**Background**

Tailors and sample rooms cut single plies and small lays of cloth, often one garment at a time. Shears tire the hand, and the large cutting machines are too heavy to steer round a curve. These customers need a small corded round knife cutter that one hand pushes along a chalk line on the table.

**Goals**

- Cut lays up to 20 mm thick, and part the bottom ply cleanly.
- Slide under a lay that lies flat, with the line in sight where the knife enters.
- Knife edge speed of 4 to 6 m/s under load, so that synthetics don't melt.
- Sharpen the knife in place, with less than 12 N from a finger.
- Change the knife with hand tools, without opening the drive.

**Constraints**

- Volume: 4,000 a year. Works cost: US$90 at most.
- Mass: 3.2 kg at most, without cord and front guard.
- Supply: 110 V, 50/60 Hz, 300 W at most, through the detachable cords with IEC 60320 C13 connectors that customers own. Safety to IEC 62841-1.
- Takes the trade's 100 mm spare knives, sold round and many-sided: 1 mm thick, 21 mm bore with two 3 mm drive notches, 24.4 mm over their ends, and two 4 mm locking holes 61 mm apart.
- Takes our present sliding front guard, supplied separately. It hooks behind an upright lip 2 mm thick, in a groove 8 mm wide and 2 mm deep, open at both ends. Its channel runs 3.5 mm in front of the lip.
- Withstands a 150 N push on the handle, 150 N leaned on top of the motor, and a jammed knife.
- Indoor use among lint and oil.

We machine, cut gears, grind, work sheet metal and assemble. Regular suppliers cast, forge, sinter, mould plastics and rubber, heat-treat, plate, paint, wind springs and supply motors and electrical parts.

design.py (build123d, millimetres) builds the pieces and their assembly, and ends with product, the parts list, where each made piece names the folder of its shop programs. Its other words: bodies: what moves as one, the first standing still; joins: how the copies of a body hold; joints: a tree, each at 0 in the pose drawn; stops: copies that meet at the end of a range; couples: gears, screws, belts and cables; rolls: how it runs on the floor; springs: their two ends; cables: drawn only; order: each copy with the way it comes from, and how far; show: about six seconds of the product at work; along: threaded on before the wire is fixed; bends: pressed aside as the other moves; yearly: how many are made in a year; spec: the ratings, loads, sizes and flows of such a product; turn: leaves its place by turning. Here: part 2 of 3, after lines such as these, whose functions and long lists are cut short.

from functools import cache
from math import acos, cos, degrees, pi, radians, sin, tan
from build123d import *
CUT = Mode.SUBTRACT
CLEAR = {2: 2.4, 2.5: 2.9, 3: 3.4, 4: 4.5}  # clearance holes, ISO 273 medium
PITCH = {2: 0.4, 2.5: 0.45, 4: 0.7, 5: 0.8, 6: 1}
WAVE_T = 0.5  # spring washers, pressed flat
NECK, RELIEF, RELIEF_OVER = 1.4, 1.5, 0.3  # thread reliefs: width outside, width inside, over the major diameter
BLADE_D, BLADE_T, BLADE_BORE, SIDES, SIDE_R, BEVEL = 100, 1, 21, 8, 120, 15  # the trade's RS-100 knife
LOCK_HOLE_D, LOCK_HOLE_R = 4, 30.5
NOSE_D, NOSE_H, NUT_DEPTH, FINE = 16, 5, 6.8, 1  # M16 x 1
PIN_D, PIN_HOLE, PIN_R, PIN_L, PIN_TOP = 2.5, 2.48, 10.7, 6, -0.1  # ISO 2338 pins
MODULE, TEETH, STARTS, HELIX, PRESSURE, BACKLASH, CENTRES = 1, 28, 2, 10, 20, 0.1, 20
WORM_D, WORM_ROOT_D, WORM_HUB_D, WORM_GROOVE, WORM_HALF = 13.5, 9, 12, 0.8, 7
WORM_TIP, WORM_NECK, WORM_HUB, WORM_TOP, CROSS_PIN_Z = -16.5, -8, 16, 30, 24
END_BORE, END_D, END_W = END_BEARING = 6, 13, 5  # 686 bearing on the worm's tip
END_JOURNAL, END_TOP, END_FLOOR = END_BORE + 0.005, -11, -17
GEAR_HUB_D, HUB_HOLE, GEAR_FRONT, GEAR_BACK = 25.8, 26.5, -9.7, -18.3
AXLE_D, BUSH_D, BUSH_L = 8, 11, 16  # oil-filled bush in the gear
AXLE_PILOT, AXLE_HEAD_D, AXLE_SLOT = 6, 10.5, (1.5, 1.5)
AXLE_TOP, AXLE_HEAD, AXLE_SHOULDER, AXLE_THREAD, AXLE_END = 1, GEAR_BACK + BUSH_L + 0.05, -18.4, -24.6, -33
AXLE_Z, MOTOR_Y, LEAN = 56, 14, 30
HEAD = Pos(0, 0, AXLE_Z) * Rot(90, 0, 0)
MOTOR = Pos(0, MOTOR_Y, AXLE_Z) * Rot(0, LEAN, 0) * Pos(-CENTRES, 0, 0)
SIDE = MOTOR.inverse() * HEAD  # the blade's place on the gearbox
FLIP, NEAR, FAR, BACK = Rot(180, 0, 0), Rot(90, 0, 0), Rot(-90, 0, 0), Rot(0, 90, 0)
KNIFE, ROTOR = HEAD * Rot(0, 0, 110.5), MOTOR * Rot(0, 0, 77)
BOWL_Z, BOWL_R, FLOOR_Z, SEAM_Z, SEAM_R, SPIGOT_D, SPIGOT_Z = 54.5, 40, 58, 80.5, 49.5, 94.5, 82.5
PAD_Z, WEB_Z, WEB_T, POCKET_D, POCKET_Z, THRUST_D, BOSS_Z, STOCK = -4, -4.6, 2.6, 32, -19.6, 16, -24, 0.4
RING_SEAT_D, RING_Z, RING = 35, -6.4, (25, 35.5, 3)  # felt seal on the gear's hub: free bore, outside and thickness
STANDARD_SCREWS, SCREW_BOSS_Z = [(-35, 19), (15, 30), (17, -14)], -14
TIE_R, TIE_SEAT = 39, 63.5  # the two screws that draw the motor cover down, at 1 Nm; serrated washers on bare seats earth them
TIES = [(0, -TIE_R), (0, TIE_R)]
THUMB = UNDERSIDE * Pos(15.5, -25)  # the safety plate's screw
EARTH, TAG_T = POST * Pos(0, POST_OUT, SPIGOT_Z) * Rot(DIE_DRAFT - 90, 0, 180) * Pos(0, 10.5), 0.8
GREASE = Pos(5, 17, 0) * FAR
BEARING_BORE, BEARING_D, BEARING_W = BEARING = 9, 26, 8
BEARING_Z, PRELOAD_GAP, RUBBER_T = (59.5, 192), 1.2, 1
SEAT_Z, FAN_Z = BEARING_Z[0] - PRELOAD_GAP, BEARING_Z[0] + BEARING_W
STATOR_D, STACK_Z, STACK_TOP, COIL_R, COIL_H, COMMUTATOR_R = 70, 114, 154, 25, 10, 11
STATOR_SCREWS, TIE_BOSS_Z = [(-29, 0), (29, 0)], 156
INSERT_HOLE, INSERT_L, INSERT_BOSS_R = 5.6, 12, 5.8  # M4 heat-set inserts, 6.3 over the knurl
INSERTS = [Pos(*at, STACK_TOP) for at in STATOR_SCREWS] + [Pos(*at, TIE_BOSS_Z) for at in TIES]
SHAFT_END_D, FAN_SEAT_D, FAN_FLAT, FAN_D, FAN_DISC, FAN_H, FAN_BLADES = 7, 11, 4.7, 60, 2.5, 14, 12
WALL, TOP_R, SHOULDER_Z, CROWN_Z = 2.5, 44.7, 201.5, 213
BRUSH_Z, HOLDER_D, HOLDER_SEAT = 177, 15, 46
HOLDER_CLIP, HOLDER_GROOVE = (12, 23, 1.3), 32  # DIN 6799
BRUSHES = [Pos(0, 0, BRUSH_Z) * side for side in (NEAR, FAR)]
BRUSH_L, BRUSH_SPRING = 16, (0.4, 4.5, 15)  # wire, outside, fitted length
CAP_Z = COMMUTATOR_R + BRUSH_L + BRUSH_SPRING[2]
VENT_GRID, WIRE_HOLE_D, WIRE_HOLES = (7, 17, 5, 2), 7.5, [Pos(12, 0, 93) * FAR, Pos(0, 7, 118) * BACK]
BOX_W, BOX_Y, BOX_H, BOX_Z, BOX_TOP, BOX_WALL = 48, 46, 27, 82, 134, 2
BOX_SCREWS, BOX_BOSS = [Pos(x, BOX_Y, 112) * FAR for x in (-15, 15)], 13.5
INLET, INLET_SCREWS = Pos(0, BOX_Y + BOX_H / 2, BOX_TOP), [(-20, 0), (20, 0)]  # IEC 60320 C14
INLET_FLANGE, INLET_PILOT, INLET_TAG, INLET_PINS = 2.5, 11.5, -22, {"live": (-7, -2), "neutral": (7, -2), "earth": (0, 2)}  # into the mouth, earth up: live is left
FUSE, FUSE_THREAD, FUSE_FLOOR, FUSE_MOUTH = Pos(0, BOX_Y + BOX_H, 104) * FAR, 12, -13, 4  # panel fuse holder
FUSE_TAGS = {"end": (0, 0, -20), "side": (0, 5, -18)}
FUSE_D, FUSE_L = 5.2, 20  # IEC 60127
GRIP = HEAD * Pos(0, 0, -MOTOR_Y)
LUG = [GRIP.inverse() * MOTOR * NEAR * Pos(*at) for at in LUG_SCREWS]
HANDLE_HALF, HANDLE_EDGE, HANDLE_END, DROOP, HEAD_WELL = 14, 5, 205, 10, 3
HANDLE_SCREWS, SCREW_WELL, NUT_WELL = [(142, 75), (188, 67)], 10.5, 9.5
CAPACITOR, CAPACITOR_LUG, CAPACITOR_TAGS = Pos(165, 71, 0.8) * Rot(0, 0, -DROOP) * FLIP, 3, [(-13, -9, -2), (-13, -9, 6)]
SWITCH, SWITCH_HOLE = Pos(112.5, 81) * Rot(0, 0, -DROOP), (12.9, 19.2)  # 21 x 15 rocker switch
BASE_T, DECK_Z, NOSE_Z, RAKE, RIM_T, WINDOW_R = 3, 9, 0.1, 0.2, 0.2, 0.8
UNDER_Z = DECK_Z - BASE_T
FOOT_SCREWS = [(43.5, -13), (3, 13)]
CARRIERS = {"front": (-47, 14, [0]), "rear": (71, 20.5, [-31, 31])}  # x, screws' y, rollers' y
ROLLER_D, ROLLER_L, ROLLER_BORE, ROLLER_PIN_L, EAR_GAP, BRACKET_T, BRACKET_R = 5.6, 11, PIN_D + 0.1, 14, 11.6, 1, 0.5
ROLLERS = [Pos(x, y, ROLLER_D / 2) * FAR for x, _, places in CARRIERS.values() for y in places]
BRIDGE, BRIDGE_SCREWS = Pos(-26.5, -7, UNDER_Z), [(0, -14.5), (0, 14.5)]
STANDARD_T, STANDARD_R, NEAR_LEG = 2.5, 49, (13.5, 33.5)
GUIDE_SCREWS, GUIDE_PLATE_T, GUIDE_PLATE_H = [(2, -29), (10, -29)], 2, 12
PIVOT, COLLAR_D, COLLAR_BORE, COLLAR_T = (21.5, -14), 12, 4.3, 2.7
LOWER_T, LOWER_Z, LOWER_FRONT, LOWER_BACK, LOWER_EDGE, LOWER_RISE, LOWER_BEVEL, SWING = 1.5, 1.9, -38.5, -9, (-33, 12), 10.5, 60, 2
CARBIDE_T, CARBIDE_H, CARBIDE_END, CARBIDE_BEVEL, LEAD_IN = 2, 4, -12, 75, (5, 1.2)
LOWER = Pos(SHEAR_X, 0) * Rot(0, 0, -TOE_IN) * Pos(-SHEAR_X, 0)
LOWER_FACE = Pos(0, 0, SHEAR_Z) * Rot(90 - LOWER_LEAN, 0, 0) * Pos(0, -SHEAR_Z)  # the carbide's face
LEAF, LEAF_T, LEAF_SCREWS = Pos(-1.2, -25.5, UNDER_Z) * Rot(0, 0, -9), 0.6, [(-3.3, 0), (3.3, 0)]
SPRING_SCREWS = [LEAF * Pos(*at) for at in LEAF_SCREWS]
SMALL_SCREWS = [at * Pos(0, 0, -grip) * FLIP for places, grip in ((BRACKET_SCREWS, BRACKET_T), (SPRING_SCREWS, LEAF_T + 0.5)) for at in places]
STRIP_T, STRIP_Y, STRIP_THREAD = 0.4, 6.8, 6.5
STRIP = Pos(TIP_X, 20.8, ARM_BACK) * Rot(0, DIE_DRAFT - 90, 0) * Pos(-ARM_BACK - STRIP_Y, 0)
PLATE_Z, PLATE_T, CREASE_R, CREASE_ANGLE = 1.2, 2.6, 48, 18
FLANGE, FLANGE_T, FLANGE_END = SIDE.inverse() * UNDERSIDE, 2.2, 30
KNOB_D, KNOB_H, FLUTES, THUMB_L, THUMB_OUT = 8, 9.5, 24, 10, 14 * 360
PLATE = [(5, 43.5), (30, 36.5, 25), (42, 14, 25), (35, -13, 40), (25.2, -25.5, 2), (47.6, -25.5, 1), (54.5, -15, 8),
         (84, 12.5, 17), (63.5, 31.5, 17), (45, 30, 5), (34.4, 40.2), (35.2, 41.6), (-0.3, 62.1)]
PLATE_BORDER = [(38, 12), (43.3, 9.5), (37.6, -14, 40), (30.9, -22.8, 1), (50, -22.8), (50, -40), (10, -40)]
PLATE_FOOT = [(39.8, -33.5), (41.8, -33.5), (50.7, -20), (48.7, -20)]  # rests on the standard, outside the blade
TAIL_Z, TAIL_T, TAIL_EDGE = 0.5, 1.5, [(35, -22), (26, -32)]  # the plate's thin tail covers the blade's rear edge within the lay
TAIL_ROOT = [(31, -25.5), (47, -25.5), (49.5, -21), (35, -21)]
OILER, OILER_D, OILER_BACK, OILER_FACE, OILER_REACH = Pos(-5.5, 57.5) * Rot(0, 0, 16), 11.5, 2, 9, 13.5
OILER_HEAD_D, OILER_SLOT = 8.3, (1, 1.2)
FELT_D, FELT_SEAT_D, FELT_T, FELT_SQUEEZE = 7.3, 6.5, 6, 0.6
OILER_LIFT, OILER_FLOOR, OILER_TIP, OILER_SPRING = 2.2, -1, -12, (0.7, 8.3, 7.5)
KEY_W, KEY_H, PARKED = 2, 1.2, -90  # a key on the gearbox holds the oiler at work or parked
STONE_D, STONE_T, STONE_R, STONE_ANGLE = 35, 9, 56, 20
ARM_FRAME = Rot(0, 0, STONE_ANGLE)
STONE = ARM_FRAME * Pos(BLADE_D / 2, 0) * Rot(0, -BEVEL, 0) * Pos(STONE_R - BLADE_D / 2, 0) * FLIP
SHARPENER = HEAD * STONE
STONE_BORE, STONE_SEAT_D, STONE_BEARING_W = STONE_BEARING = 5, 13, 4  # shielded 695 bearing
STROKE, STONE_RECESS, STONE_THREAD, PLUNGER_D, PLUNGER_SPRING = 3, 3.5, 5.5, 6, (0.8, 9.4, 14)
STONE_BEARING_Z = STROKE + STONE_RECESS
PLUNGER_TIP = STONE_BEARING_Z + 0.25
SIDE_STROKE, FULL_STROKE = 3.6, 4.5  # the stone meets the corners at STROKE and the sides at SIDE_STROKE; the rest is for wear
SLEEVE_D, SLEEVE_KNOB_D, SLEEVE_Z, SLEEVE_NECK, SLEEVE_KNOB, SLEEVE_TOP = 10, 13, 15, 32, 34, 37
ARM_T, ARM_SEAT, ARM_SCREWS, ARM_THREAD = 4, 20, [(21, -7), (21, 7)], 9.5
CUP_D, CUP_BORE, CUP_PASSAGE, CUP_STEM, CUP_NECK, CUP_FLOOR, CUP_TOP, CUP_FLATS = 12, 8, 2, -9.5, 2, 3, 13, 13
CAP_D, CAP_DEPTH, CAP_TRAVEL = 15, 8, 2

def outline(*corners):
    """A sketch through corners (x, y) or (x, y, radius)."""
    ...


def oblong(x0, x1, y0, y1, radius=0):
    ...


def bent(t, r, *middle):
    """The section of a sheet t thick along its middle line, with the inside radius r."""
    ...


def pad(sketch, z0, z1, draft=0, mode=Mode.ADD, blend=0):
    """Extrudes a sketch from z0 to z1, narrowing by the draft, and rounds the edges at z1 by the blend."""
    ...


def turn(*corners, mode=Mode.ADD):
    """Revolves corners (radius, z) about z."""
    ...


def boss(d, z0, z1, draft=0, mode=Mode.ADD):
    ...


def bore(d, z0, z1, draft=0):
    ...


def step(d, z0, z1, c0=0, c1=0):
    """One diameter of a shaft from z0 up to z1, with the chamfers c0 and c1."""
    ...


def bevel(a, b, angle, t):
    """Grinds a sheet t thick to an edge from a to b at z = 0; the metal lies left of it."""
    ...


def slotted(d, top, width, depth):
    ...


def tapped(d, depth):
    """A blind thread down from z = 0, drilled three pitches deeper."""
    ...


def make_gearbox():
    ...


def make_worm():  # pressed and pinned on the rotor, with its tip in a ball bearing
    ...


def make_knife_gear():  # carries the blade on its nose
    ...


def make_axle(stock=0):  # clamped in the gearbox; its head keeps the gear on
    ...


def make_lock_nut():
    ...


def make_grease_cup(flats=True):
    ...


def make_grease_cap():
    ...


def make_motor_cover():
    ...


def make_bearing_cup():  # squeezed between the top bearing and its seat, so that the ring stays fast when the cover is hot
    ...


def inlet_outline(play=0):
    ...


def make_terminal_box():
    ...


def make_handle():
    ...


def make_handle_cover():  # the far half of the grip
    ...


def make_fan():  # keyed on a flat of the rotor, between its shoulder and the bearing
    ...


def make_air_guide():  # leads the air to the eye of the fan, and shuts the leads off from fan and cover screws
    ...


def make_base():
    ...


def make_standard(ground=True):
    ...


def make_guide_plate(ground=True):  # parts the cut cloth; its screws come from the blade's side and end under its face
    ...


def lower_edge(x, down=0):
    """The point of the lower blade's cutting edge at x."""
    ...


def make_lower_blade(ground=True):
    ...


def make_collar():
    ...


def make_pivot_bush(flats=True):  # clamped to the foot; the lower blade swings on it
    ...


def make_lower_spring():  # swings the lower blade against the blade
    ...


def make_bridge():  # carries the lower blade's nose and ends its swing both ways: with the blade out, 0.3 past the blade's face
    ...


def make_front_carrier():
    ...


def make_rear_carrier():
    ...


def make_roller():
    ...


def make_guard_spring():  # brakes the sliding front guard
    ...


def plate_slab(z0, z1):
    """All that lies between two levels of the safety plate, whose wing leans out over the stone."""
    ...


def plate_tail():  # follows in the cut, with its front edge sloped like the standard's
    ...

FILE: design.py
def make_safety_plate():
    face, slot = PLATE_Z + PLATE_T, THUMB.position.X
    web, back, front, tip = -MOTOR_Y - WEB_Z - 0.1, -MOTOR_Y - PLATE_Z, -MOTOR_Y - face, THUMB.position.Y - 5
    with BuildPart() as p:
        pad(outline(*PLATE), PLATE_Z, 15)
        add(plate_slab(PLATE_Z, face), mode=Mode.INTERSECT)
        pad(outline(*PLATE_BORDER), face - 0.5, face + 1, mode=CUT)
        with Locations(FLANGE):
            pad(outline((-7, tip, 3), (slot - 2.5, tip), (slot - 2.3, tip + 7.3, 2.2), (slot + 2.3, tip + 7.3, 2.2), (slot + 2.5, tip),
                        (25, tip, 2), (FLANGE_END, front), (FLANGE_END, back), (FLANGE_END - 0.3, web), (-2, web), (-7.4, back), (-7.4, front)),
                -FLANGE_T, 0)
            with Locations(Pos(0, back, -FLANGE_T) * Rot(2.5, 0, 0)):
                pad(oblong(-20, 40, 0.1, 10), -1, 0, mode=CUT)
        pad(outline((38.9, 35.6), (35.1, 39.4), (35.1, 41.5), (32.3, 42.6), (33.1, 38.9), (37.7, 34.4)), PLATE_Z, PLATE_Z - 3, 1)  # rib behind the neck
        pad(outline(*TAIL_ROOT), PLATE_Z, TAIL_Z)
        add(plate_tail())
        pad(outline(*PLATE_FOOT), PLATE_Z, PAD_Z + STANDARD_T, 1)
    return p.part


def make_thumb_screw():
    with BuildPart() as p:
        step(KNOB_D, 0, KNOB_H, 0, 0.4)
        with PolarLocations(KNOB_D / 2, FLUTES, 180 / FLUTES):
            pad(outline((-0.25, 0), (0.1, -0.35), (0.1, 0.35)), 0, KNOB_H, mode=CUT)
        step(3, -NECK, 0)
        step(4, -THUMB_L, -NECK, 0.5)
    return p.part


def make_oiler():
    r = OILER_D / 2
    with BuildPart() as p:
        pad(outline((-r, r, r - 0.05), (-r, -18.5, 4), (r, -18.5, 4), (r, r, r - 0.05)), OILER_BACK, OILER_FACE, 1, blend=0.5)
        boss(OILER_D - 0.1, OILER_BACK, PAD_Z, 1)
        bore(8.8, OILER_FACE, OILER_FLOOR, 0.6)
        bore(5.8, PAD_Z, OILER_FLOOR)
        with Locations(Rot(0, 0, 0), Rot(0, 0, -PARKED)):
            pad(oblong(-KEY_W / 2 - 0.25, KEY_W / 2 + 0.25, -7, -2), PAD_Z, PAD_Z + KEY_H + 0.4, mode=CUT)
        pad(oblong(-3.8, 3.8, -9, -6.2, 1), OILER_BACK, OILER_FACE - 2, 1, CUT)
        with Locations((0, -OILER_REACH)):
            bore(FELT_SEAT_D, OILER_BACK, FELT_T - FELT_SQUEEZE)
            bore(3.5, OILER_BACK, OILER_FACE)
    return p.part


def make_felt():
    with BuildPart() as p:
        boss(FELT_D, 0, FELT_T)
    return p.part


def make_oiler_screw():
    head = OILER_FLOOR + OILER_SPRING[2]
    with BuildPart() as p:
        step(OILER_HEAD_D, head, OILER_FACE, 0, 0.3)
        step(6.7, OILER_FLOOR + OILER_LIFT, head)
        step(5.5, PAD_Z, OILER_FLOOR + OILER_LIFT)
        step(3, PAD_Z - NECK, PAD_Z)
        step(4, OILER_TIP, PAD_Z - NECK, 0.5)
        slotted(OILER_HEAD_D, OILER_FACE, *OILER_SLOT)
    return p.part


def make_sharpener_arm():  # bent to the angle of the bevel
    eye, z = ARM_FRAME.inverse() * STONE * Pos(0, 0, ARM_SEAT + ARM_T / 2), BOSS_Z - ARM_T / 2
    end = (eye * Pos(11, 0)).position
    knee = end.X - (end.Z - z) / tan(radians(BEVEL))
    with BuildPart() as p:
        extrude(Plane.XZ * bent(ARM_T, ARM_T, (14, z), (knee, z), (end.X, end.Z)), 13, both=True)
        fillet(p.edges().filter_by(lambda e: abs(e.length - ARM_T) < 0.01 and abs(e.center().X - knee) > 5), 6)
        with Locations(*ARM_SCREWS):
            bore(CLEAR[4], BOSS_Z, BOSS_Z - ARM_T)
        with Locations(eye):
            bore(SLEEVE_D, -ARM_T, ARM_T)
    return p.part


def make_sharpener_sleeve():  # screwed in as stone and blade wear, locked by a nut
    with BuildPart() as p:
        step(SLEEVE_D, SLEEVE_Z, SLEEVE_NECK, 0.6)
        step(SLEEVE_D - 1.4, SLEEVE_NECK, SLEEVE_KNOB)
        step(SLEEVE_KNOB_D, SLEEVE_KNOB, SLEEVE_TOP)
        bore(PLUNGER_D, SLEEVE_Z, SLEEVE_TOP)
    return p.part

def make_sharpener_shaft():  # the stone's bearing is clamped on its tip, and its head is the button
    button, shoulder = SLEEVE_TOP + PLUNGER_SPRING[2], STONE_BEARING_Z + STONE_BEARING_W
    with BuildPart() as p:
        step(STONE_BORE - 0.01, PLUNGER_TIP, shoulder)
        step(PLUNGER_D - 0.05, shoulder, SLEEVE_Z - 0.75)
        step(4, SLEEVE_Z - 0.75, SLEEVE_Z)  # groove for a DIN 6799 clip
        step(PLUNGER_D - 0.05, SLEEVE_Z, SLEEVE_TOP + FULL_STROKE)
        step(7.4, SLEEVE_TOP + FULL_STROKE, button)
        step(12, button, button + 4, 0, 1)
        with Locations(Pos(0, 0, PLUNGER_TIP) * FLIP):
            tapped(2.5, STONE_THREAD)
    return p.part


def make_ring(bore_d, d, length):
    with BuildPart() as p:
        turn((bore_d / 2, 0), (d / 2, 0), (d / 2, length), (bore_d / 2, length))
    return p.part


def make_spring(wire, d, length):
    return make_ring(d - 2 * wire, d, length)

# ---------------------------------------------------------------- bought parts

def make_blade():
    corners = [Vector(BLADE_D / 2, 0).rotate(Axis.Z, k * 360 / SIDES) for k in range(SIDES + 1)]
    with BuildPart() as p:
        with BuildSketch(mode=Mode.PRIVATE) as rim:
            with BuildLine():
                for a, b in zip(corners, corners[1:]):
                    RadiusArc(a, b, -SIDE_R)
            make_face()
        pad(rim.face(), 0, -BLADE_T, 90 - BEVEL)
        with BuildSketch():
            Circle(BLADE_BORE / 2)  # bore and notches
            SlotCenterToCenter(2 * PIN_R, PIN_D + 0.5)
            with PolarLocations(LOCK_HOLE_R, 2):
                Circle(LOCK_HOLE_D / 2)
        extrude(amount=-BLADE_T, mode=CUT)
    return p.part


def make_carbide_tip():  # brazed to the lower blade; a new blade meets the lead-in at its tail first and cams it open
    (length, deep), end = LEAD_IN, CARBIDE_END
    with BuildPart() as p:
        pad(outline(lower_edge(LOWER_FRONT, CARBIDE_H), lower_edge(end, CARBIDE_H), lower_edge(end), (*LOWER_EDGE, 2), (LOWER_FRONT, DECK_Z - 1)), 0, CARBIDE_T)
        bevel(lower_edge(LOWER_BACK), lower_edge(LOWER_FRONT), CARBIDE_BEVEL, CARBIDE_T)
        extrude(Plane.XZ * outline((end - length, 0), (end, 0), (end, deep)), 20, both=True, mode=CUT)
    return p.part


def make_stator():
    with BuildPart() as p:
        with BuildSketch(Plane.XY.offset(STACK_Z)):
            Circle(STATOR_D / 2)
            Circle(19.5, mode=CUT)
            RectangleRounded(47, 22, 3, mode=CUT)
        extrude(amount=STACK_TOP - STACK_Z)
        with Locations(*STATOR_SCREWS):
            bore(CLEAR[4], STACK_Z, STACK_TOP)
        for angle in (35, 215):
            revolve(Rot(0, 0, angle) * NEAR * oblong(COIL_R - 4, COIL_R + 4, STACK_Z - COIL_H, STACK_TOP + COIL_H, 2), Axis.Z, 110)
    return p.part


def make_rotor():
    with BuildPart() as p:
        step(SHAFT_END_D + 0.015, WORM_HUB + 3, WORM_TOP, 0.5)
        step(BEARING_BORE - 0.2, WORM_TOP, BEARING_Z[0])
        step(BEARING_BORE + 0.005, BEARING_Z[0], BEARING_Z[1] + BEARING_W)
        step(FAN_SEAT_D - 0.12, FAN_Z, BEARING_Z[1])
        pad(oblong(FAN_FLAT - 0.06, 6, -4, 4), FAN_Z, FAN_Z + FAN_H, mode=CUT)
        step(13, FAN_Z + FAN_H, BRUSH_Z)
        step(33, STACK_Z - 14, STACK_TOP + 13, 6, 6)
        step(38, STACK_Z, STACK_TOP)
        step(2 * COMMUTATOR_R, BRUSH_Z - 10, BRUSH_Z + 8)
        with Locations(Pos(0, 0, CROSS_PIN_Z) * BACK):
            bore(PIN_D, -7, 7)
    return p.part


def make_outer_ring(bore_d, d, w):
    r = bore_d / 2 + 0.16 * (d - bore_d)
    with BuildPart() as p:
        add(make_ring(2 * r + 0.6, d, w))
        add(Pos(0, 0, w / 2 - 1) * make_ring(2 * r - 1, d, 2))
    return p.part


def make_inner_ring(bore_d, d, w):
    r = bore_d / 2 + 0.16 * (d - bore_d)
    with BuildPart() as p:
        add(make_ring(bore_d, 2 * r, w))
        add(Pos(0, 0, w / 2 - 1.03) * make_ring(2 * r - 1.1, d, 2.06), mode=CUT)
    return p.part


def make_brush_holder():
    with BuildPart() as p:
        pad(oblong(-3.5, 3.5, -4, 4), BEARING_D / 2 + 0.5, 28)
        step(HOLDER_D - 0.1, 28, HOLDER_GROOVE, 0.5)
        step(HOLDER_CLIP[0], HOLDER_GROOVE, HOLDER_SEAT)
        step(HOLDER_D + 0.08, HOLDER_GROOVE + HOLDER_CLIP[2] + 0.05, HOLDER_SEAT)
        step(16.5, HOLDER_SEAT, HOLDER_SEAT + 1, 0, 0.4)
        pad(oblong(-2.6, 2.6, -3.1, 3.1), 0, 50, mode=CUT)
        bore(10, CAP_Z, 50)
        bore(13, HOLDER_SEAT + 0.6, 50)
    return p.part


def make_brush():
    with BuildPart() as p:
        pad(oblong(-2.5, 2.5, -3, 3), 0, BRUSH_L)
    return p.part


def make_brush_cap():
    with BuildPart() as p:
        step(10, 0, 4.4, 0.5)
        step(9, 4.4, 5.6, 0, 0.5)
        pad(oblong(-3.6, 3.6, -0.8, 0.8), 4, 6, mode=CUT)
    return p.part


def make_switch():
    w, h = (size / 2 - 0.1 for size in SWITCH_HOLE)
    with BuildPart() as p:
        pad(oblong(-w, w, -h, h), -11, 0)
        pad(oblong(-7.5, 7.5, -10.5, 10.5, 0.5), 0, 2)
        extrude(Plane.YZ * outline((-h, -7), (h, -7), (h + 0.6, -WALL), (-h - 0.6, -WALL)), 2, both=True)
        with Locations((0, -3.5), (0, 3.5)):
            pad(oblong(-2.4, 2.4, -0.4, 0.4), -17, -11)
        pad(oblong(-5.2, 5.2, -8.2, 8.2), -5, 2, mode=CUT)
    return p.part


def make_rocker():
    with BuildPart() as p:
        extrude(Plane.YZ * outline((-7, -2), (7, -2), (7.5, 2.6), (0, 3.2, 15), (-7.2, 5.8)), 5, both=True)
    return p.part


def make_boot():
    with BuildPart() as p:
        pad(oblong(-9, 9, -12.4, 12.4, 2), 0, 1.5, blend=0.4)
        pad(oblong(-8.5, 8.5, -11.7, 11.7, 1.6), 0, 8, 4, blend=0.8)
        pad(oblong(-7.5, 7.5, -10.5, 10.5, 0.5), 0, 2, mode=CUT)
        pad(oblong(-7.5, 7.5, -10.5, 10.5, 0.5), 2, 7.3, 2, CUT)
    return p.part


def make_inlet():
    with BuildPart() as p:
        pad(outline((-14, -11, 3), (14, -11, 3), (27, 0, 4.5), (14, 11, 3), (-14, 11, 3), (-27, 0, 4.5)), 0, INLET_FLANGE)
        pad(inlet_outline(), -16, 0)
        pad(inlet_outline(-1.4), -14, INLET_FLANGE, mode=CUT)
        with Locations(*INLET_PINS.values()):
            pad(oblong(-1, 1, -2, 2), INLET_TAG, -1)
        with Locations(*INLET_SCREWS):
            bore(3.2, 0, INLET_FLANGE)
    return p.part


def make_fuse_holder():
    with BuildPart() as p:
        step(10, FUSE_FLOOR - 2, -8)
        step(FUSE_THREAD, -8, FUSE_MOUTH)
        step(15, 0, 2, 0, 0.4)
        for _, y, z in FUSE_TAGS.values():
            pad(oblong(-1.4, 1.4, y - 0.3, y + 0.3), z, -10)
        bore(FUSE_D, FUSE_FLOOR, 0)
        bore(9, -2, FUSE_MOUTH)
    return p.part


def make_fuse_cap():
    with BuildPart() as p:
        step(9, -1, FUSE_MOUTH, 0.5)
        step(FUSE_THREAD, FUSE_MOUTH, 9.5, 0, 0.5)
        bore(FUSE_D, -1, FUSE_FLOOR + FUSE_L)
        slotted(FUSE_THREAD, 9.5, 1.2, 1)
    return p.part


def make_capacitor():
    with BuildPart() as p:
        pad(oblong(-9, 9, -13, -4.5, 0.5), -6, 8.5)
        pad(oblong(-3.5, 3.5, -9, 3.5, 3), 0, CAPACITOR_LUG)
        bore(3.2, 0, CAPACITOR_LUG)
        for x, y, z in CAPACITOR_TAGS:
            pad(oblong(x, -9, y - 1.4, y + 1.4), z - 0.3, z + 0.3)
    return p.part


def make_earth_tag():
    with BuildPart() as p:
        boss(8, 0, TAG_T)
        pad(oblong(-2, 2, 0, 10), 0, TAG_T)
        bore(4.3, 0, TAG_T)
    return p.part


def make_stone():
    with BuildPart() as p:
        step(STONE_D, 0, STONE_T, 0.3, 0.3)
        bore(STONE_SEAT_D - 0.01, STONE_RECESS, STONE_T)
        bore(STONE_SEAT_D - 1.6, 0, STONE_RECESS)
    return p.part


def make_pin(d, length):
    with BuildPart() as p:
        step(d, 0, length, d / 10, d / 10)
    return p.part


def make_pan_screw(d, length):
    """ISO 7045 and tapping screws, with a cross recess."""
    head, high = {2: (4, 1.6), 2.5: (5, 2.1), 2.9: (5.5, 2.4), 3: (5.6, 2.4), 4: (8, 3.1)}[d]
    with BuildPart() as p:
        turn((0, 0), (head / 2, 0), (head / 2, high, high / 2), (0, high))
        step(d, -length, 0, d / 8)
        with PolarLocations(0, 2, 0, 180):
            pad(oblong(-d / 2, d / 2, -d / 9, d / 9), high / 2, high, mode=CUT)
    return p.part


def make_socket_screw(length, sunk=False, d=4):
    """ISO 10642 or ISO 4762."""
    with BuildPart() as p:
        step(d, -length, 0, d / 10)
        if sunk:
            turn((0, 0), (1.12 * d, 0), (0, -1.12 * d))
        else:
            step(1.75 * d, 0, d, 0, d / 10)
        with BuildSketch(p.faces().sort_by(Axis.Z)[-1]):
            RegularPolygon(d * (5 / 16 if sunk else 3 / 8), 6, major_radius=False)
        extrude(amount=-0.45 * d, mode=CUT)
    return p.part


def make_nut(d, flats, high, nylon=0):
    with BuildPart() as p:
        with BuildSketch():
            RegularPolygon(flats / 2, 6, major_radius=False)
            Circle(d / 2, mode=CUT)
        extrude(amount=high)
        if nylon:
            add(Pos(0, 0, high) * make_ring(d, 0.88 * flats, nylon))
    return p.part


if __name__ == "__main__":
    assembly = Compound(children=[
        MOTOR * make_gearbox(),  # Gearbox-1
        MOTOR * Pos(0, 0, SEAT_Z) * make_ring(20.5, 25.5, PRELOAD_GAP),  # Bearing wave washer-1
        *[MOTOR * at * make_ring(4.3, 8, WAVE_T) for at in [EARTH] + [Pos(*tie, TIE_SEAT) * FLIP for tie in TIES]],  # Serrated washer
        MOTOR * EARTH * Pos(0, 0, WAVE_T) * make_earth_tag(),  # Earth tag-1
        MOTOR * EARTH * Pos(0, 0, WAVE_T + TAG_T) * make_pan_screw(4, 8),  # Earth screw-1
        MOTOR * make_motor_cover(),  # Motor cover-1
        MOTOR * Pos(0, 0, BEARING_Z[1]) * make_bearing_cup(),  # Bearing cup-1
        *[MOTOR * at * make_ring(4, INSERT_HOLE + 0.08, INSERT_L) for at in INSERTS],  # Insert
        *[MOTOR * Pos(*at, TIE_SEAT - WAVE_T) * FLIP * make_socket_screw(100) for at in TIES],  # Cover screw
        MOTOR * make_stator(),  # Motor stator-1
        ROTOR * make_rotor(),  # Motor rotor-1
        *[MOTOR * Pos(*at, STACK_Z) * FLIP * make_socket_screw(50) for at in STATOR_SCREWS],  # Stator screw
        *[MOTOR * Pos(0, 0, z) * make_outer_ring(*BEARING) for z in BEARING_Z],  # Bearing outer ring
        *[MOTOR * Pos(0, 0, z) * make_inner_ring(*BEARING) for z in BEARING_Z],  # Bearing inner ring
        MOTOR * Pos(0, 0, SPIGOT_Z) * make_air_guide(),  # Air guide-1
        ROTOR * Pos(0, 0, FAN_Z) * make_fan(),  # Fan-1
        ROTOR * make_worm(),  # Worm-1
        ROTOR * Pos(-WORM_HUB_D / 2, 0, CROSS_PIN_Z) * BACK * make_ring(1.5, PIN_D + 0.08, WORM_HUB_D),  # Worm pin-1
        MOTOR * Pos(0, 0, END_TOP - END_W) * make_outer_ring(*END_BEARING),  # Worm bearing outer ring-1
        MOTOR * Pos(0, 0, END_TOP - END_W) * make_inner_ring(*END_BEARING),  # Worm bearing inner ring-1
        *[MOTOR * at * make_brush_holder() for at in BRUSHES],  # Brush holder
        *[MOTOR * at * Pos(0, 0, HOLDER_GROOVE) * make_ring(*HOLDER_CLIP) for at in BRUSHES],  # Holder clip
        *[MOTOR * at * Pos(0, 0, COMMUTATOR_R) * make_brush() for at in BRUSHES],  # Brush
        *[MOTOR * at * Pos(0, 0, COMMUTATOR_R + BRUSH_L) * make_spring(*BRUSH_SPRING) for at in BRUSHES],  # Brush spring
        *[MOTOR * at * Pos(0, 0, CAP_Z) * Rot(0, 0, LEAN) * make_brush_cap() for at in BRUSHES],  # Brush cap
        MOTOR * make_terminal_box(),  # Terminal box-1
        MOTOR * INLET * make_inlet(),  # Inlet-1
        MOTOR * FUSE * make_fuse_holder(),  # Fuse holder-1
        MOTOR * FUSE * Pos(0, 0, -BOX_WALL) * FLIP * make_nut(FUSE_THREAD, 14, 3),  # Fuse holder nut-1
        MOTOR * FUSE * Pos(0, 0, FUSE_FLOOR) * make_pin(FUSE_D, FUSE_L),  # Fuse-1
        MOTOR * FUSE * make_fuse_cap(),  # Fuse holder cap-1
        *[MOTOR * at * make_pan_screw(2.9, 13) for at in [b * Pos(0, 0, BOX_BOSS + 2) for b in BOX_SCREWS] + [INLET * Pos(*s, INLET_FLANGE) for s in INLET_SCREWS]],  # Box screw
        GRIP * make_handle(),  # Handle-1
        GRIP * make_handle_cover(),  # Handle cover-1
        *[GRIP * at * Pos(0, 0, HANDLE_HALF - HEAD_WELL) * make_pan_screw(3, 20) for at in LUG],  # Handle screw
        *[GRIP * at * Pos(0, 0, NUT_WELL - HANDLE_HALF) * FLIP * make_nut(3, 5.5, 2.4, 1.6) for at in LUG],  # Handle nut
        *[GRIP * Pos(*at, SCREW_WELL - HANDLE_HALF) * FLIP * make_pan_screw(2.9, 13) for at in HANDLE_SCREWS],  # Handle cover screw
        GRIP * CAPACITOR * make_capacitor(),  # Capacitor-1
        GRIP * CAPACITOR * Pos(0, 0, CAPACITOR_LUG) * make_pan_screw(2.9, 13),  # Holder screw-1
        HEAD * SWITCH * make_switch(),  # Switch-1
        HEAD * SWITCH * make_rocker(),  # Switch rocker-1
        HEAD * SWITCH * make_boot(),  # Switch boot-1
        KNIFE * make_knife_gear(),  # Knife gear-1
        KNIFE * Pos(0, 0, GEAR_BACK) * make_ring(AXLE_D, BUSH_D + 0.04, BUSH_L),  # Gear bush-1
        *[KNIFE * Pos(x, 0, PIN_TOP - PIN_L) * make_pin(PIN_D, PIN_L) for x in (-PIN_R, PIN_R)],  # Drive pin
        KNIFE * make_blade(),  # Blade-1
        HEAD * Rot(0, 0, -17) * make_lock_nut(),  # Lock nut-1
        HEAD * make_axle(),  # Axle-1
        HEAD * Pos(0, 0, POCKET_Z) * make_ring(AXLE_PILOT + 0.1, 12, AXLE_SHOULDER - POCKET_Z),  # Thrust washer-1
        HEAD * Pos(0, 0, RING_Z) * make_ring(*RING),  # Grease ring-1
        HEAD * Pos(0, 0, BOSS_Z) * FLIP * make_ring(5.3, 10, 1),  # Axle washer-1
        HEAD * Pos(0, 0, BOSS_Z - 1) * FLIP * make_nut(5, 8, 4.7, 1.5),  # Axle nut-1
        MOTOR * GREASE * make_grease_cup(),  # Grease cup-1
        MOTOR * GREASE * Pos(0, 0, CUP_TOP + CAP_TRAVEL) * make_grease_cap(),  # Grease cap-1
        Location() * make_standard(),  # Standard-1
        *[HEAD * Pos(*at, PAD_Z + STANDARD_T) * make_socket_screw(10, True) for at in STANDARD_SCREWS],  # Standard screw
        Location() * make_guide_plate(),  # Guide plate-1
        *[HEAD * Pos(*at, PAD_Z + STANDARD_T - 0.05) * make_socket_screw(4, True, 2.5) for at in GUIDE_SCREWS],  # Guide screw
        Location() * make_base(),  # Base-1
        *[Pos(*at) * make_socket_screw(8, True) for at in [(*s, DECK_Z) for s in FOOT_SCREWS] + [(*PIVOT, UNDER_Z + COLLAR_T)]],  # Foot screw
        *[Pos(*at, UNDER_Z - STANDARD_T) * FLIP * make_nut(4, 7, 2) for at in FOOT_SCREWS],  # Foot nut
        LOWER * make_lower_blade(),  # Lower blade-1
        LOWER * LOWER_FACE * make_carbide_tip(),  # Carbide tip-1
        Pos(*PIVOT) * make_pivot_bush(),  # Pivot bush-1
        Pos(*PIVOT, UNDER_Z) * make_collar(),  # Collar-1
        LEAF * make_lower_spring(),  # Lower blade spring-1
        BRIDGE * make_bridge(),  # Bridge-1

        Pos(CARRIERS["front"][0], 0, UNDER_Z) * make_front_carrier(),  # Front carrier-1
        Pos(CARRIERS["rear"][0], 0, UNDER_Z) * make_rear_carrier(),  # Rear carrier-1
        *[at * make_roller() for at in ROLLERS],  # Roller
        *[at * Pos(0, 0, -ROLLER_PIN_L / 2) * make_pin(PIN_D, ROLLER_PIN_L) for at in ROLLERS],  # Roller pin
        *[at * Pos(0, 0, WAVE_T) * make_pan_screw(2.5, 4) for at in SMALL_SCREWS],  # Small screw
        *[at * make_ring(2.7, 6, WAVE_T) for at in SMALL_SCREWS],  # Small spring washer

        *[at * FLIP * make_ring(2.7, 6, 0.5) for at in [s * Pos(0, 0, -LEAF_T) for s in SPRING_SCREWS] + [SHARPENER * Pos(0, 0, STONE_BEARING_Z)]],  # Small washer
        HEAD * STRIP * make_guard_spring(),  # Guard spring-1
        HEAD * STRIP * Pos(0, 0, STRIP_T) * make_pan_screw(2, 5),  # Guard spring screw-1
        HEAD * make_safety_plate(),  # Safety plate-1
        MOTOR * THUMB * Pos(0, 0, -FLANGE_T) * FLIP * make_ring(4.3, 9, WAVE_T),  # Spring washer-1
        MOTOR * THUMB * Pos(0, 0, -FLANGE_T - WAVE_T) * FLIP * make_thumb_screw(),  # Thumb screw-1
        HEAD * OILER * make_oiler(),  # Oiler-1
        HEAD * OILER * Pos(0, -OILER_REACH, -FELT_SQUEEZE) * make_felt(),  # Felt-1
        HEAD * OILER * Pos(0, 0, OILER_FLOOR) * make_spring(*OILER_SPRING),  # Oiler spring-1
        HEAD * OILER * Rot(0, 0, 40) * make_oiler_screw(),  # Oiler screw-1
        HEAD * ARM_FRAME * make_sharpener_arm(),  # Sharpener arm-1
        *[HEAD * ARM_FRAME * Pos(*at, BOSS_Z - ARM_T) * FLIP * make_pan_screw(4, 12) for at in ARM_SCREWS],  # Arm screw
        SHARPENER * make_sharpener_sleeve(),  # Sharpener sleeve-1
        SHARPENER * Pos(0, 0, ARM_SEAT + ARM_T) * make_nut(10, 16, 5),  # Stop nut-1
        SHARPENER * make_sharpener_shaft(),  # Sharpener shaft-1
        SHARPENER * Pos(0, 0, SLEEVE_TOP) * make_spring(*PLUNGER_SPRING),  # Sharpener spring-1
        SHARPENER * Pos(0, 0, SLEEVE_Z - 0.7) * make_ring(4, 9, 0.7),  # Sharpener clip-1
        SHARPENER * Pos(0, 0, STROKE) * make_stone(),  # Stone-1
        SHARPENER * Pos(0, 0, STONE_BEARING_Z) * make_outer_ring(*STONE_BEARING),  # Stone bearing outer ring-1
        SHARPENER * Pos(0, 0, STONE_BEARING_Z) * make_inner_ring(*STONE_BEARING),  # Stone bearing inner ring-1
        SHARPENER * Pos(0, 0, STONE_BEARING_Z - 0.5) * FLIP * make_pan_screw(2.5, 5),  # Stone screw-1
    ])


def at(place, *point):
    return [round(v, 3) for v in (place * Pos(*point)).position]


def way(place, *direction):
    return [round(v, 6) for v in (place * Pos(*direction)).position - place.position]


def copies(name, *numbers):
    return [f"{name}-{n}" for n in numbers]


def put(names, source=None, travel=30, **more):
    return {"put": names.split(", ") if isinstance(names, str) else names, **({"from": source, "travel": travel} if source else {}), **more}


def group(name, *steps):
    return {"group": name, "steps": list(steps)}


def hinge(name, place, on="frame", **more):
    return {"name": name, "type": "hinge", "on": on, "moves": name, "at": at(place), "axis": way(place, 0, 0, 1), **more}


def thread(male, d, pitch, z0, z1, place=Location()):
    return {"male": male, "d": d, "pitch": pitch, "from": at(place, 0, 0, z0), "to": at(place, 0, 0, z1)}


def wire(colour, *points):
    """A 0.75 mm2 lead through (place, direction) in the motor's frame."""
    return {"d": 2, "finish": f"{colour} plastic", "through": [["frame", at(MOTOR, *p), way(MOTOR, *d)] for p, d in points]}


UP, DOWN, OUT, IN, ABOVE, BELOW = way(MOTOR, 0, 0, 1), way(MOTOR, 0, 0, -1), [0, -1, 0], [0, 1, 0], [0, 0, 1], [0, 0, -1]
BUTTON_SIDE, STONE_SIDE = way(SHARPENER, 0, 0, 1), way(SHARPENER, 0, 0, -1)
IN_GRIP = MOTOR.inverse() * GRIP * CAPACITOR
FORWARD, NEUTRAL_END = way(IN_GRIP, -1, 0, 0), at(Rot(0, 0, 45), COIL_R, 0, STACK_Z - COIL_H)
MADE = {  # material, finish
    "Gearbox": ("aluminium A380", "#1565c0 paint"),
    "Motor cover": ("PA6-GF30 V0", "white plastic"),
    "Terminal box": ("PC-ABS V0", "black plastic"),
    "Handle": ("PC-ABS V0", "black plastic"),
    "Handle cover": ("PC-ABS V0", "black plastic"),
    "Fan": ("PA6-GF30 V0", "ivory plastic"),
    "Air guide": ("PA6-GF30 V0", "black plastic"),
    "Safety plate": ("PA6-GF30", "black plastic"),
    "Oiler": ("PA6-GF30", "black plastic"),
    "Felt": ("felt", "felt"),
    "Grease ring": ("felt", "felt"),
    "Worm": ("case-hardening steel 16MnCr5", "steel"),
    "Knife gear": ("phosphor bronze", "bronze"),
    "Axle": ("case-hardening steel 16MnCr5", "steel"),
    "Bearing cup": ("rubber NBR", "black rubber"),
    "Lock nut": ("free-cutting steel 11SMnPb30", "blackened steel"),
    "Grease cup": ("brass C360", "brass"),
    "Grease cap": ("brass C360", "brass"),
    "Base": ("steel DC01", "chrome"),
    "Standard": ("structural steel S355", "blackened steel"),
    "Guide plate": ("steel DC01", "zinc steel"),
    "Lower blade": ("structural steel S355", "blackened steel"),
    "Collar": ("free-cutting steel 11SMnPb30", "blackened steel"),
    "Pivot bush": ("phosphor bronze", "bronze"),
    "Lower blade spring": ("spring steel", "blackened steel"),
    "Guard spring": ("stainless spring steel 301", "stainless steel"),
    "Bridge": ("steel DC01", "zinc steel"),
    "Front carrier": ("steel DC01", "zinc steel"),
    "Rear carrier": ("steel DC01", "zinc steel"),
    "Roller": ("brass C360", "brass"),
    "Thumb screw": ("free-cutting steel 11SMnPb30", "chrome"),
    "Oiler screw": ("free-cutting steel 11SMnPb30", "blackened steel"),
    "Sharpener arm": ("structural steel S355", "blackened steel"),
    "Sharpener sleeve": ("brass C360", "brass"),
    "Sharpener shaft": ("stainless steel 303", "stainless steel"),
    "Sharpener spring": ("spring steel", "steel"),
    "Oiler spring": ("spring steel", "steel"),
    "Brush spring": ("stainless steel 304", "stainless steel"),
}
THREADS = {
    "Gearbox": [thread(False, 4, 0.7, 0, 9, THUMB), thread(False, 4, 0.7, PAD_Z, SCREW_BOSS_Z, SIDE * OILER), thread(False, 6, 1, 0, CUP_STEM - 1.5, GREASE)],
    "Axle": [thread(True, 5, 0.8, AXLE_END, AXLE_THREAD)],
    "Knife gear": [thread(True, NOSE_D, FINE, NECK, NOSE_H)],
    "Lock nut": [thread(False, NOSE_D, FINE, 0, NUT_DEPTH - RELIEF)],
    "Grease cup": [thread(True, 6, 1, CUP_STEM, -CUP_NECK), thread(True, CUP_D, FINE, CUP_FLOOR + CUP_NECK, CUP_TOP)],
    "Grease cap": [thread(False, CUP_D, FINE, -CAP_DEPTH, -RELIEF)],
    "Thumb screw": [thread(True, 4, 0.7, -THUMB_L, -NECK)],
    "Oiler screw": [thread(True, 4, 0.7, OILER_TIP, PAD_Z - NECK)],
    "Sharpener arm": [thread(False, SLEEVE_D, FINE, ARM_SEAT, ARM_SEAT + ARM_T, ARM_FRAME.inverse() * STONE)],
    "Sharpener sleeve": [thread(True, SLEEVE_D, FINE, SLEEVE_Z, SLEEVE_NECK)],
    "Brush holder": [thread(False, 10, FINE, CAP_Z, HOLDER_SEAT + 0.6)],
    "Brush cap": [thread(True, 10, FINE, 0, 4.4)],
    "Insert": [thread(False, 4, 0.7, 0, INSERT_L)],
    "Fuse holder": [thread(True, FUSE_THREAD, FINE, -8, 0), thread(False, 9, FINE, -2, FUSE_MOUTH)],
    "Fuse holder nut": [thread(False, FUSE_THREAD, FINE, 0, 3)],
    "Fuse holder cap": [thread(True, 9, FINE, -1, FUSE_MOUTH)],
}
STANDARD_PARTS = {
    "Bearing outer ring": "BEARING 629", "Bearing inner ring": "BEARING 629", "Worm bearing outer ring": "BEARING 686", "Worm bearing inner ring": "BEARING 686",
    "Stone bearing outer ring": "BEARING 695", "Stone bearing inner ring": "BEARING 695",
    "Earth screw": "ISO7045 M4x8", "Guide screw": "ISO10642 M2.5x4", "Roller pin": "ISO2338 2.5x14",
    "Cover screw": "ISO4762 M4x100", "Stator screw": "ISO4762 M4x50", "Box screw": "TAPPING 2.9x13",
    "Handle screw": "ISO7045 M3x20", "Handle nut": "ISO10511 M3", "Handle cover screw": "TAPPING 2.9x13", "Drive pin": "ISO2338 2.5x6",
    "Axle washer": "ISO7089 M5", "Axle nut": "ISO7040 M5", "Standard screw": "ISO10642 M4x10",
    "Foot screw": "ISO10642 M4x8", "Foot nut": "ISO4035 M4", "Small screw": "ISO7045 M2.5x4", "Small spring washer": "DIN137 M2.5", "Small washer": "ISO7089 M2.5",
    "Guard spring screw": "ISO7045 M2x5", "Spring washer": "DIN137 M4", "Arm screw": "ISO7045 M4x12", "Stop nut": "ISO4035 M10x1",
    "Sharpener clip": "DIN6799 4", "Holder clip": "DIN6799 12", "Holder screw": "TAPPING 2.9x13", "Stone screw": "ISO7045 M2.5x5",
}
BLACK_SCREWS = ("Cover screw", "Box screw", "Handle screw", "Foot screw", "Guard spring screw", "Spring washer")
MOTOR_SET = "universal motor 110 V 250 W 14000 rpm, frameless set, class F, with thermal fuse"
SWITCH_UNIT, BRUSH_UNIT = "rocker switch 250 V 6 A with clear boot", "ribbed cartridge brush holder 5 x 6 with cap"
FUSE_UNIT = "panel fuse holder for 5 x 20, 250 V 6.3 A, M12 x 1, with nut and screw cap"
BOUGHT = {  # name, material, finish, grams
    "Blade": ("octagonal cloth knife RS-100, 100 x 21 x 1, high-speed steel, hardened to 63 HRC and ground", "high-speed steel", "polished steel", 52),
    "Carbide tip": ("ground tungsten carbide knife tip K20, 27 x 4 x 2, for brazing", "tungsten carbide", "steel"),
    "Insert": ("brass heat-set insert M4 x 12, knurl 6.3, for a 5.6 hole", "brass", "brass", 1.5),
    "Motor stator": (MOTOR_SET, "steel", "steel", 800),
    "Motor rotor": (MOTOR_SET, "steel", "copper", 520),
    "Brush holder": (BRUSH_UNIT, "bakelite", "black plastic", 7),
    "Brush cap": (BRUSH_UNIT, "bakelite", "black plastic", 1),
    "Brush": ("carbon brush 5 x 6 x 16 with copper shunt", "graphite", "dark grey paint", 1),
    "Switch": (SWITCH_UNIT, "PA6 V0", "black plastic", 4),
    "Switch rocker": (SWITCH_UNIT, "PA6 V0", "black plastic", 1),
    "Switch boot": (SWITCH_UNIT, "silicone", "clear", 1),
    "Inlet": ("mains inlet IEC 60320 C14, 250 V 10 A, with earth pin", "PA6 V0", "black plastic", 12),
    "Fuse": ("fuse 5 x 20, T 3.15 A 250 V", "glass", "clear", 1),
    "Fuse holder": (FUSE_UNIT, "bakelite", "black plastic", 4),
    "Fuse holder nut": (FUSE_UNIT, "PA6 V0", "black plastic", 0.3),
    "Fuse holder cap": (FUSE_UNIT, "bakelite", "black plastic", 1),
    "Capacitor": ("suppression capacitor 0.22 uF X2 275 V, with fixing lug", "PBT-GF30 V0", "yellow plastic", 4),
    "Serrated washer": ("serrated lock washer DIN 6798 A 4.3", "spring steel", "zinc steel", 0.1),
    "Earth tag": ("earth ring terminal M4", "brass", "brass", 0.4),
    "Worm pin": ("spring pin ISO 8752 2.5 x 12", "spring steel", "blackened steel", 0.3),  # 2.85 across when free
    "Thrust washer": ("hardened, ground support washer DIN 988 S 6 x 12 x 1.2", "spring steel", "steel", 0.8),
    "Gear bush": ("oil-filled sintered bronze bush 8 x 11 x 16", "sintered bronze", "bronze", 5),
    "Bearing wave washer": ("wave spring washer 20.5 x 25.5, free height 2.5", "spring steel", "steel", 1),
    "Stone": ("emery grinding wheel 35 x 9 on a hub for a 13 mm bearing", "emery", "#5d6a6e plastic", 20),
}
PIECES = {name: {"folder": name.lower().replace(" ", "_"), "material": material, "finish": finish} for name, (material, finish) in MADE.items()}
PIECES |= {name: {"bought": part} | ({"finish": "blackened steel"} if name in BLACK_SCREWS else {}) for name, part in STANDARD_PARTS.items()}
PIECES |= {name: dict(zip(("bought", "material", "finish", "grams"), data)) for name, data in BOUGHT.items()}
for name, threads in THREADS.items():
    PIECES[name]["threads"] = threads
PIECES["Lower blade spring"]["flexible"] = PIECES["Guard spring"]["flexible"] = True

product = {
    "name": "Round knife cloth cutter",
    "yearly": 4000,
    "pieces": PIECES,
    "bodies": {
        "frame": ["Gearbox-1"],
        "rotor": ["Motor rotor-1", "Fan-1", "Worm-1", "Worm pin-1", "Worm bearing inner ring-1", *copies("Bearing inner ring", 1, 2)],
        "knife": ["Knife gear-1", "Gear bush-1", "Blade-1", "Lock nut-1", *copies("Drive pin", 1, 2)],  # a pin wrench takes the nut off for a new blade
        "rocker": ["Switch rocker-1"],
        "sleeve": ["Sharpener sleeve-1"],
        "stop nut": ["Stop nut-1"],
        "sharpener": ["Sharpener shaft-1", "Sharpener clip-1", "Stone screw-1", "Small washer-3", "Stone bearing inner ring-1"],
        "stone": ["Stone-1", "Stone bearing outer ring-1"],
        "oiler": ["Oiler-1", "Felt-1"],
        "lower blade": ["Lower blade-1", "Carbide tip-1"],
        "grease cap": ["Grease cap-1"],
        "thumb screw": ["Thumb screw-1", "Spring washer-1"],
        "safety plate": ["Safety plate-1"],
        **{f"roller {n}": [f"Roller-{n}"] for n in (1, 2, 3)},
    },
    "joins": [  # machine screws with no lock nut or lock washer also have thread-locking compound
        ["Gear bush-1", "Knife gear-1", "press"], ["Worm-1", "Motor rotor-1", "press"], ["Worm pin-1", "Motor rotor-1", "press"],
        ["Worm bearing inner ring-1", "Worm-1", "press"], ["Stone bearing outer ring-1", "Stone-1", "press"],
        ["Carbide tip-1", "Lower blade-1", "solder"],  # silver braze
        ["Switch-1", "Handle-1", "snap"], ["Felt-1", "Oiler-1", "press"],
        *[[f"Insert-{n}", "Motor cover-1", "press"] for n in (1, 2, 3, 4)],  # knurled and melted in
        *[[f"Bearing inner ring-{n}", "Motor rotor-1", "press"] for n in (1, 2)],
        *[[f"Brush holder-{n}", "Motor cover-1", "press"] for n in (1, 2)],
        *[[f"Drive pin-{n}", "Knife gear-1", "press"] for n in (1, 2)],
        *[[f"Roller pin-{n}", f"{end} carrier-1", "press"] for n, end in ((1, "Front"), (2, "Rear"), (3, "Rear"))],
    ],
    "joints": [
        hinge("rotor", MOTOR),
        hinge("knife", HEAD),
        hinge("rocker", HEAD * SWITCH * BACK, range=[0, 22]),
        hinge("sleeve", SHARPENER * FLIP, type="screw", pitch=FINE, range=[-360, 900], after={"stop nut": 1080}, holds_by=["Stop nut-1", "Sharpener arm-1"]),
        hinge("stop nut", SHARPENER, on="sleeve", type="screw", pitch=FINE, range=[0, 1800]),
        hinge("sharpener", SHARPENER * FLIP, on="sleeve", type="slide", range=[0, SIDE_STROKE],
              after={"rotor": 180 / SIDES * TEETH / STARTS}),  # the stone rides over corners and sides as the blade turns
        hinge("stone", SHARPENER, on="sharpener"),
        hinge("oiler", HEAD * OILER, type="turn-slide", range={"slide": [0, OILER_LIFT], "turn": [PARKED, 0]},
              after={"oiler.slide": OILER_LIFT}, holds_by=["Oiler-1", "Gearbox-1"]),
        hinge("lower blade", Pos(*PIVOT, UNDER_Z), range=[0, SWING]),
        hinge("grease cap", MOTOR * GREASE * FLIP, type="screw", pitch=FINE, range=[-360 * 6.5, 360 * CAP_TRAVEL / FINE], comes_out=True),
        hinge("thumb screw", MOTOR * THUMB * FLIP, type="screw", pitch=PITCH[4], range=[0, THUMB_OUT], comes_out=True),
        hinge("safety plate", HEAD, type="slide", range=[0, 20], after={"thumb screw": THUMB_OUT}, comes_out=True, holds_by=["Safety plate-1", "Gearbox-1"]),
        *[hinge(f"roller {n}", place) for n, place in enumerate(ROLLERS, 1)],
    ],
    "stops": [
        {"joint": "sharpener", "at": 0, "between": ["Sharpener clip-1", "Sharpener sleeve-1"]},
        {"joint": "sharpener", "at": SIDE_STROKE, "between": ["Stone-1", "Blade-1"]},
        {"joint": "oiler.slide", "at": 0, "between": ["Oiler-1", "Gearbox-1"]},
        {"joint": "oiler.slide", "at": OILER_LIFT, "between": ["Oiler-1", "Oiler screw-1"]},
        {"joint": "safety plate", "at": 0, "between": ["Safety plate-1", "Gearbox-1"]},
        {"joint": "lower blade", "at": 0, "between": ["Carbide tip-1", "Blade-1"]},
        {"joint": "lower blade", "at": SWING, "between": ["Lower blade-1", "Bridge-1"]},
    ],
    "couples": [{"follows": "knife", "drive": "rotor", "ratio": STARTS / TEETH, "between": ["Knife gear-1", "Worm-1"], "starts": STARTS}],
    "bends": [["Lower blade spring-1", "Lower blade-1"]],
    "springs": [
        {"copy": "Sharpener spring-1", "from": ["sleeve", at(SHARPENER, 0, 0, SLEEVE_TOP)],
         "to": ["sharpener", at(SHARPENER, 0, 0, SLEEVE_TOP + PLUNGER_SPRING[2])]},
        {"copy": "Oiler spring-1", "from": ["oiler", at(HEAD * OILER, 0, 0, OILER_FLOOR)],
         "to": ["frame", at(HEAD * OILER, 0, 0, OILER_FLOOR + OILER_SPRING[2])]},
    ],
    "cables": [  # soldered: live, fuse, switch, field coil, brush, rotor, brush, field coil, neutral; capacitor across the motor; earth to the gearbox
        wire("brown", (at(INLET, *INLET_PINS["live"], INLET_TAG), BELOW), (at(FUSE, *FUSE_TAGS["end"]), (1, 0, 0))),
        wire("brown", (at(FUSE, *FUSE_TAGS["side"]), (1, -0.3, -0.3)), (at(WIRE_HOLES[0], 0, -1.5, 47), OUT), ((19, 37, 97), (1, -0.6, 0.4)),
             ((29, 27, 108), (1, -1, 0.8)), ((39, 13, 119.5), (0.5, -1, 0)), ((47, 6, 119.5), (1, 0, 0)), ((66, 7, 120), (1, 0, 0)),
             (at(SIDE * SWITCH, 0, 3.5, -17), OUT)),
        wire("brown", (at(SIDE * SWITCH, 0, -3.5, -17), IN), ((70, 6, 117), (-1, 0, 0)), ((47, 6, 116.5), (-1, 0, 0)), ((40, 0, 110), (0, -1, -1)), ((28, -16, 98), (-1, -0.5, 0)),
             (at(Rot(0, 0, 315), COIL_R, 0, STACK_Z - COIL_H), ABOVE)),
        *[wire("black", (at(Rot(0, 0, angle), COIL_R, 0, STACK_TOP + COIL_H), ABOVE), (at(place, 3.5, 0, 22), way(place, -1, 0, 0)))
          for angle, place in zip((305, 55), BRUSHES)],
        wire("blue", (NEUTRAL_END, BELOW), ((14, 32, 92), IN), (at(WIRE_HOLES[0], 0, 1.5, 47), IN), ((11.5, 56, 93), (-0.2, 1, 1)),
             ((8, 58, 102), (-0.2, 0, 1)), (at(INLET, *INLET_PINS["neutral"], INLET_TAG), ABOVE)),
        wire("brown", (at(IN_GRIP, *CAPACITOR_TAGS[0]), FORWARD), (at(IN_GRIP, -30, -8, 3), FORWARD), (at(IN_GRIP, -45, 1, 7), FORWARD),
             (at(SIDE * SWITCH, 0, -3.5, -17), OUT)),
        wire("blue", (at(IN_GRIP, *CAPACITOR_TAGS[1]), FORWARD), (at(IN_GRIP, -40, -8, 10), FORWARD), ((68, 9.5, 119), (-1, 0, 0)), ((47, 8.5, 118), (-1, 0, 0)),
             ((38, 12, 108), (-0.5, 0.3, -1)), ((26, 17, 98), (-1, 0, 0)), (NEUTRAL_END, ABOVE)),
        wire("green", (at(INLET, *INLET_PINS["earth"], INLET_TAG), (-1, 0.3, -0.2)), ((-9, 62, 107), (-0.5, -0.3, -1)), ((-13, 54, 103), OUT),
             (at(EARTH, 0, 8.5, WAVE_T + TAG_T), way(EARTH, 0, 0, -1))),
    ],
    "spec": {
        "volts": 110, "watts": 250, "grams": 2700, "size": [None, None, 270],
        "work": [{"drive": "sharpener", "by": "finger", "out": "sharpener", "travel": SIDE_STROKE},
                 {"drive": "rotor", "by": "motor", "out": "knife", "travel": 360 * STARTS / TEETH, "newtons": 700, "rated": 100}],
        "loads": [{"on": "Handle-1", "newtons": 150, "way": [-1, 0, 0]}, {"on": "Motor cover-1", "newtons": 150, "way": BELOW},
                  {"joint": "knife", "newton_metres": 5}, {"joint": "sharpener", "newtons": 50}],  # a hand's full push; the motor stalled; a thumb
    },
    "rolls": {"along": [-1, 0, 0], "wheels": [[f"roller {n}", f"Roller-{n}"] for n in (1, 2, 3)]},
    "order": [
        put("Gearbox-1"),
        put("Bearing wave washer-1", UP, 50),

        group("motor",
              put("Motor cover-1"),
              put(copies("Insert", 1, 2, 3, 4) + ["Bearing cup-1"], DOWN, 125),
              put("Brush holder-1", OUT, 50),
              put("Brush holder-2", IN, 50),
              put(copies("Holder clip", 1, 2), DOWN, 115),
              put("Motor stator-1", DOWN, 130),
              put(copies("Stator screw", 1, 2), DOWN, 150),
              put("Air guide-1", DOWN, 80),
              group("armature",
                    put("Motor rotor-1"),
                    put("Fan-1", DOWN, 70),
                    put("Bearing outer ring-1, Bearing inner ring-1", DOWN, 60),
                    put("Bearing outer ring-2, Bearing inner ring-2", UP),
                    put("Worm-1", DOWN),
                    put("Worm pin-1", way(ROTOR, 1, 0, 0)),
                    put("Worm bearing outer ring-1, Worm bearing inner ring-1", DOWN)),
              put("@armature", DOWN, 130),
              *[put(f"{name}-{n}", side, 50) for n, side in ((1, OUT), (2, IN)) for name in ("Brush", "Brush spring", "Brush cap")]),
        put("@motor", UP, 120),
        put(copies("Serrated washer", 2, 3), DOWN),
        put(copies("Cover screw", 1, 2), DOWN, 115),
        *[put(f"{name}-1", way(MOTOR * EARTH, 0, 0, 1)) for name in ("Serrated washer", "Earth tag", "Earth screw")],
        group("terminal box",
              put("Terminal box-1"),
              put("Fuse holder-1", IN),
              put("Fuse holder nut-1", OUT),
              put("Inlet-1", UP),
              put(copies("Box screw", 3, 4), UP)),
        put("@terminal box", IN),
        put(copies("Box screw", 1, 2) + ["Fuse-1"], IN),

        put("Fuse holder cap-1", IN),
        group("handle", put("Handle-1"), put("Switch-1, Switch rocker-1, Switch boot-1", OUT), put("Capacitor-1", IN), put("Holder screw-1", IN)),
        put("@handle", OUT, 60),
        put("Handle cover-1", IN, 60),
        put(copies("Handle nut", 1, 2) + copies("Handle cover screw", 1, 2), IN),
        put(copies("Handle screw", 1, 2), OUT),
        put("Thrust washer-1", OUT),
        group("gear", put("Knife gear-1"), put(copies("Drive pin", 1, 2), OUT), put("Gear bush-1", IN)),
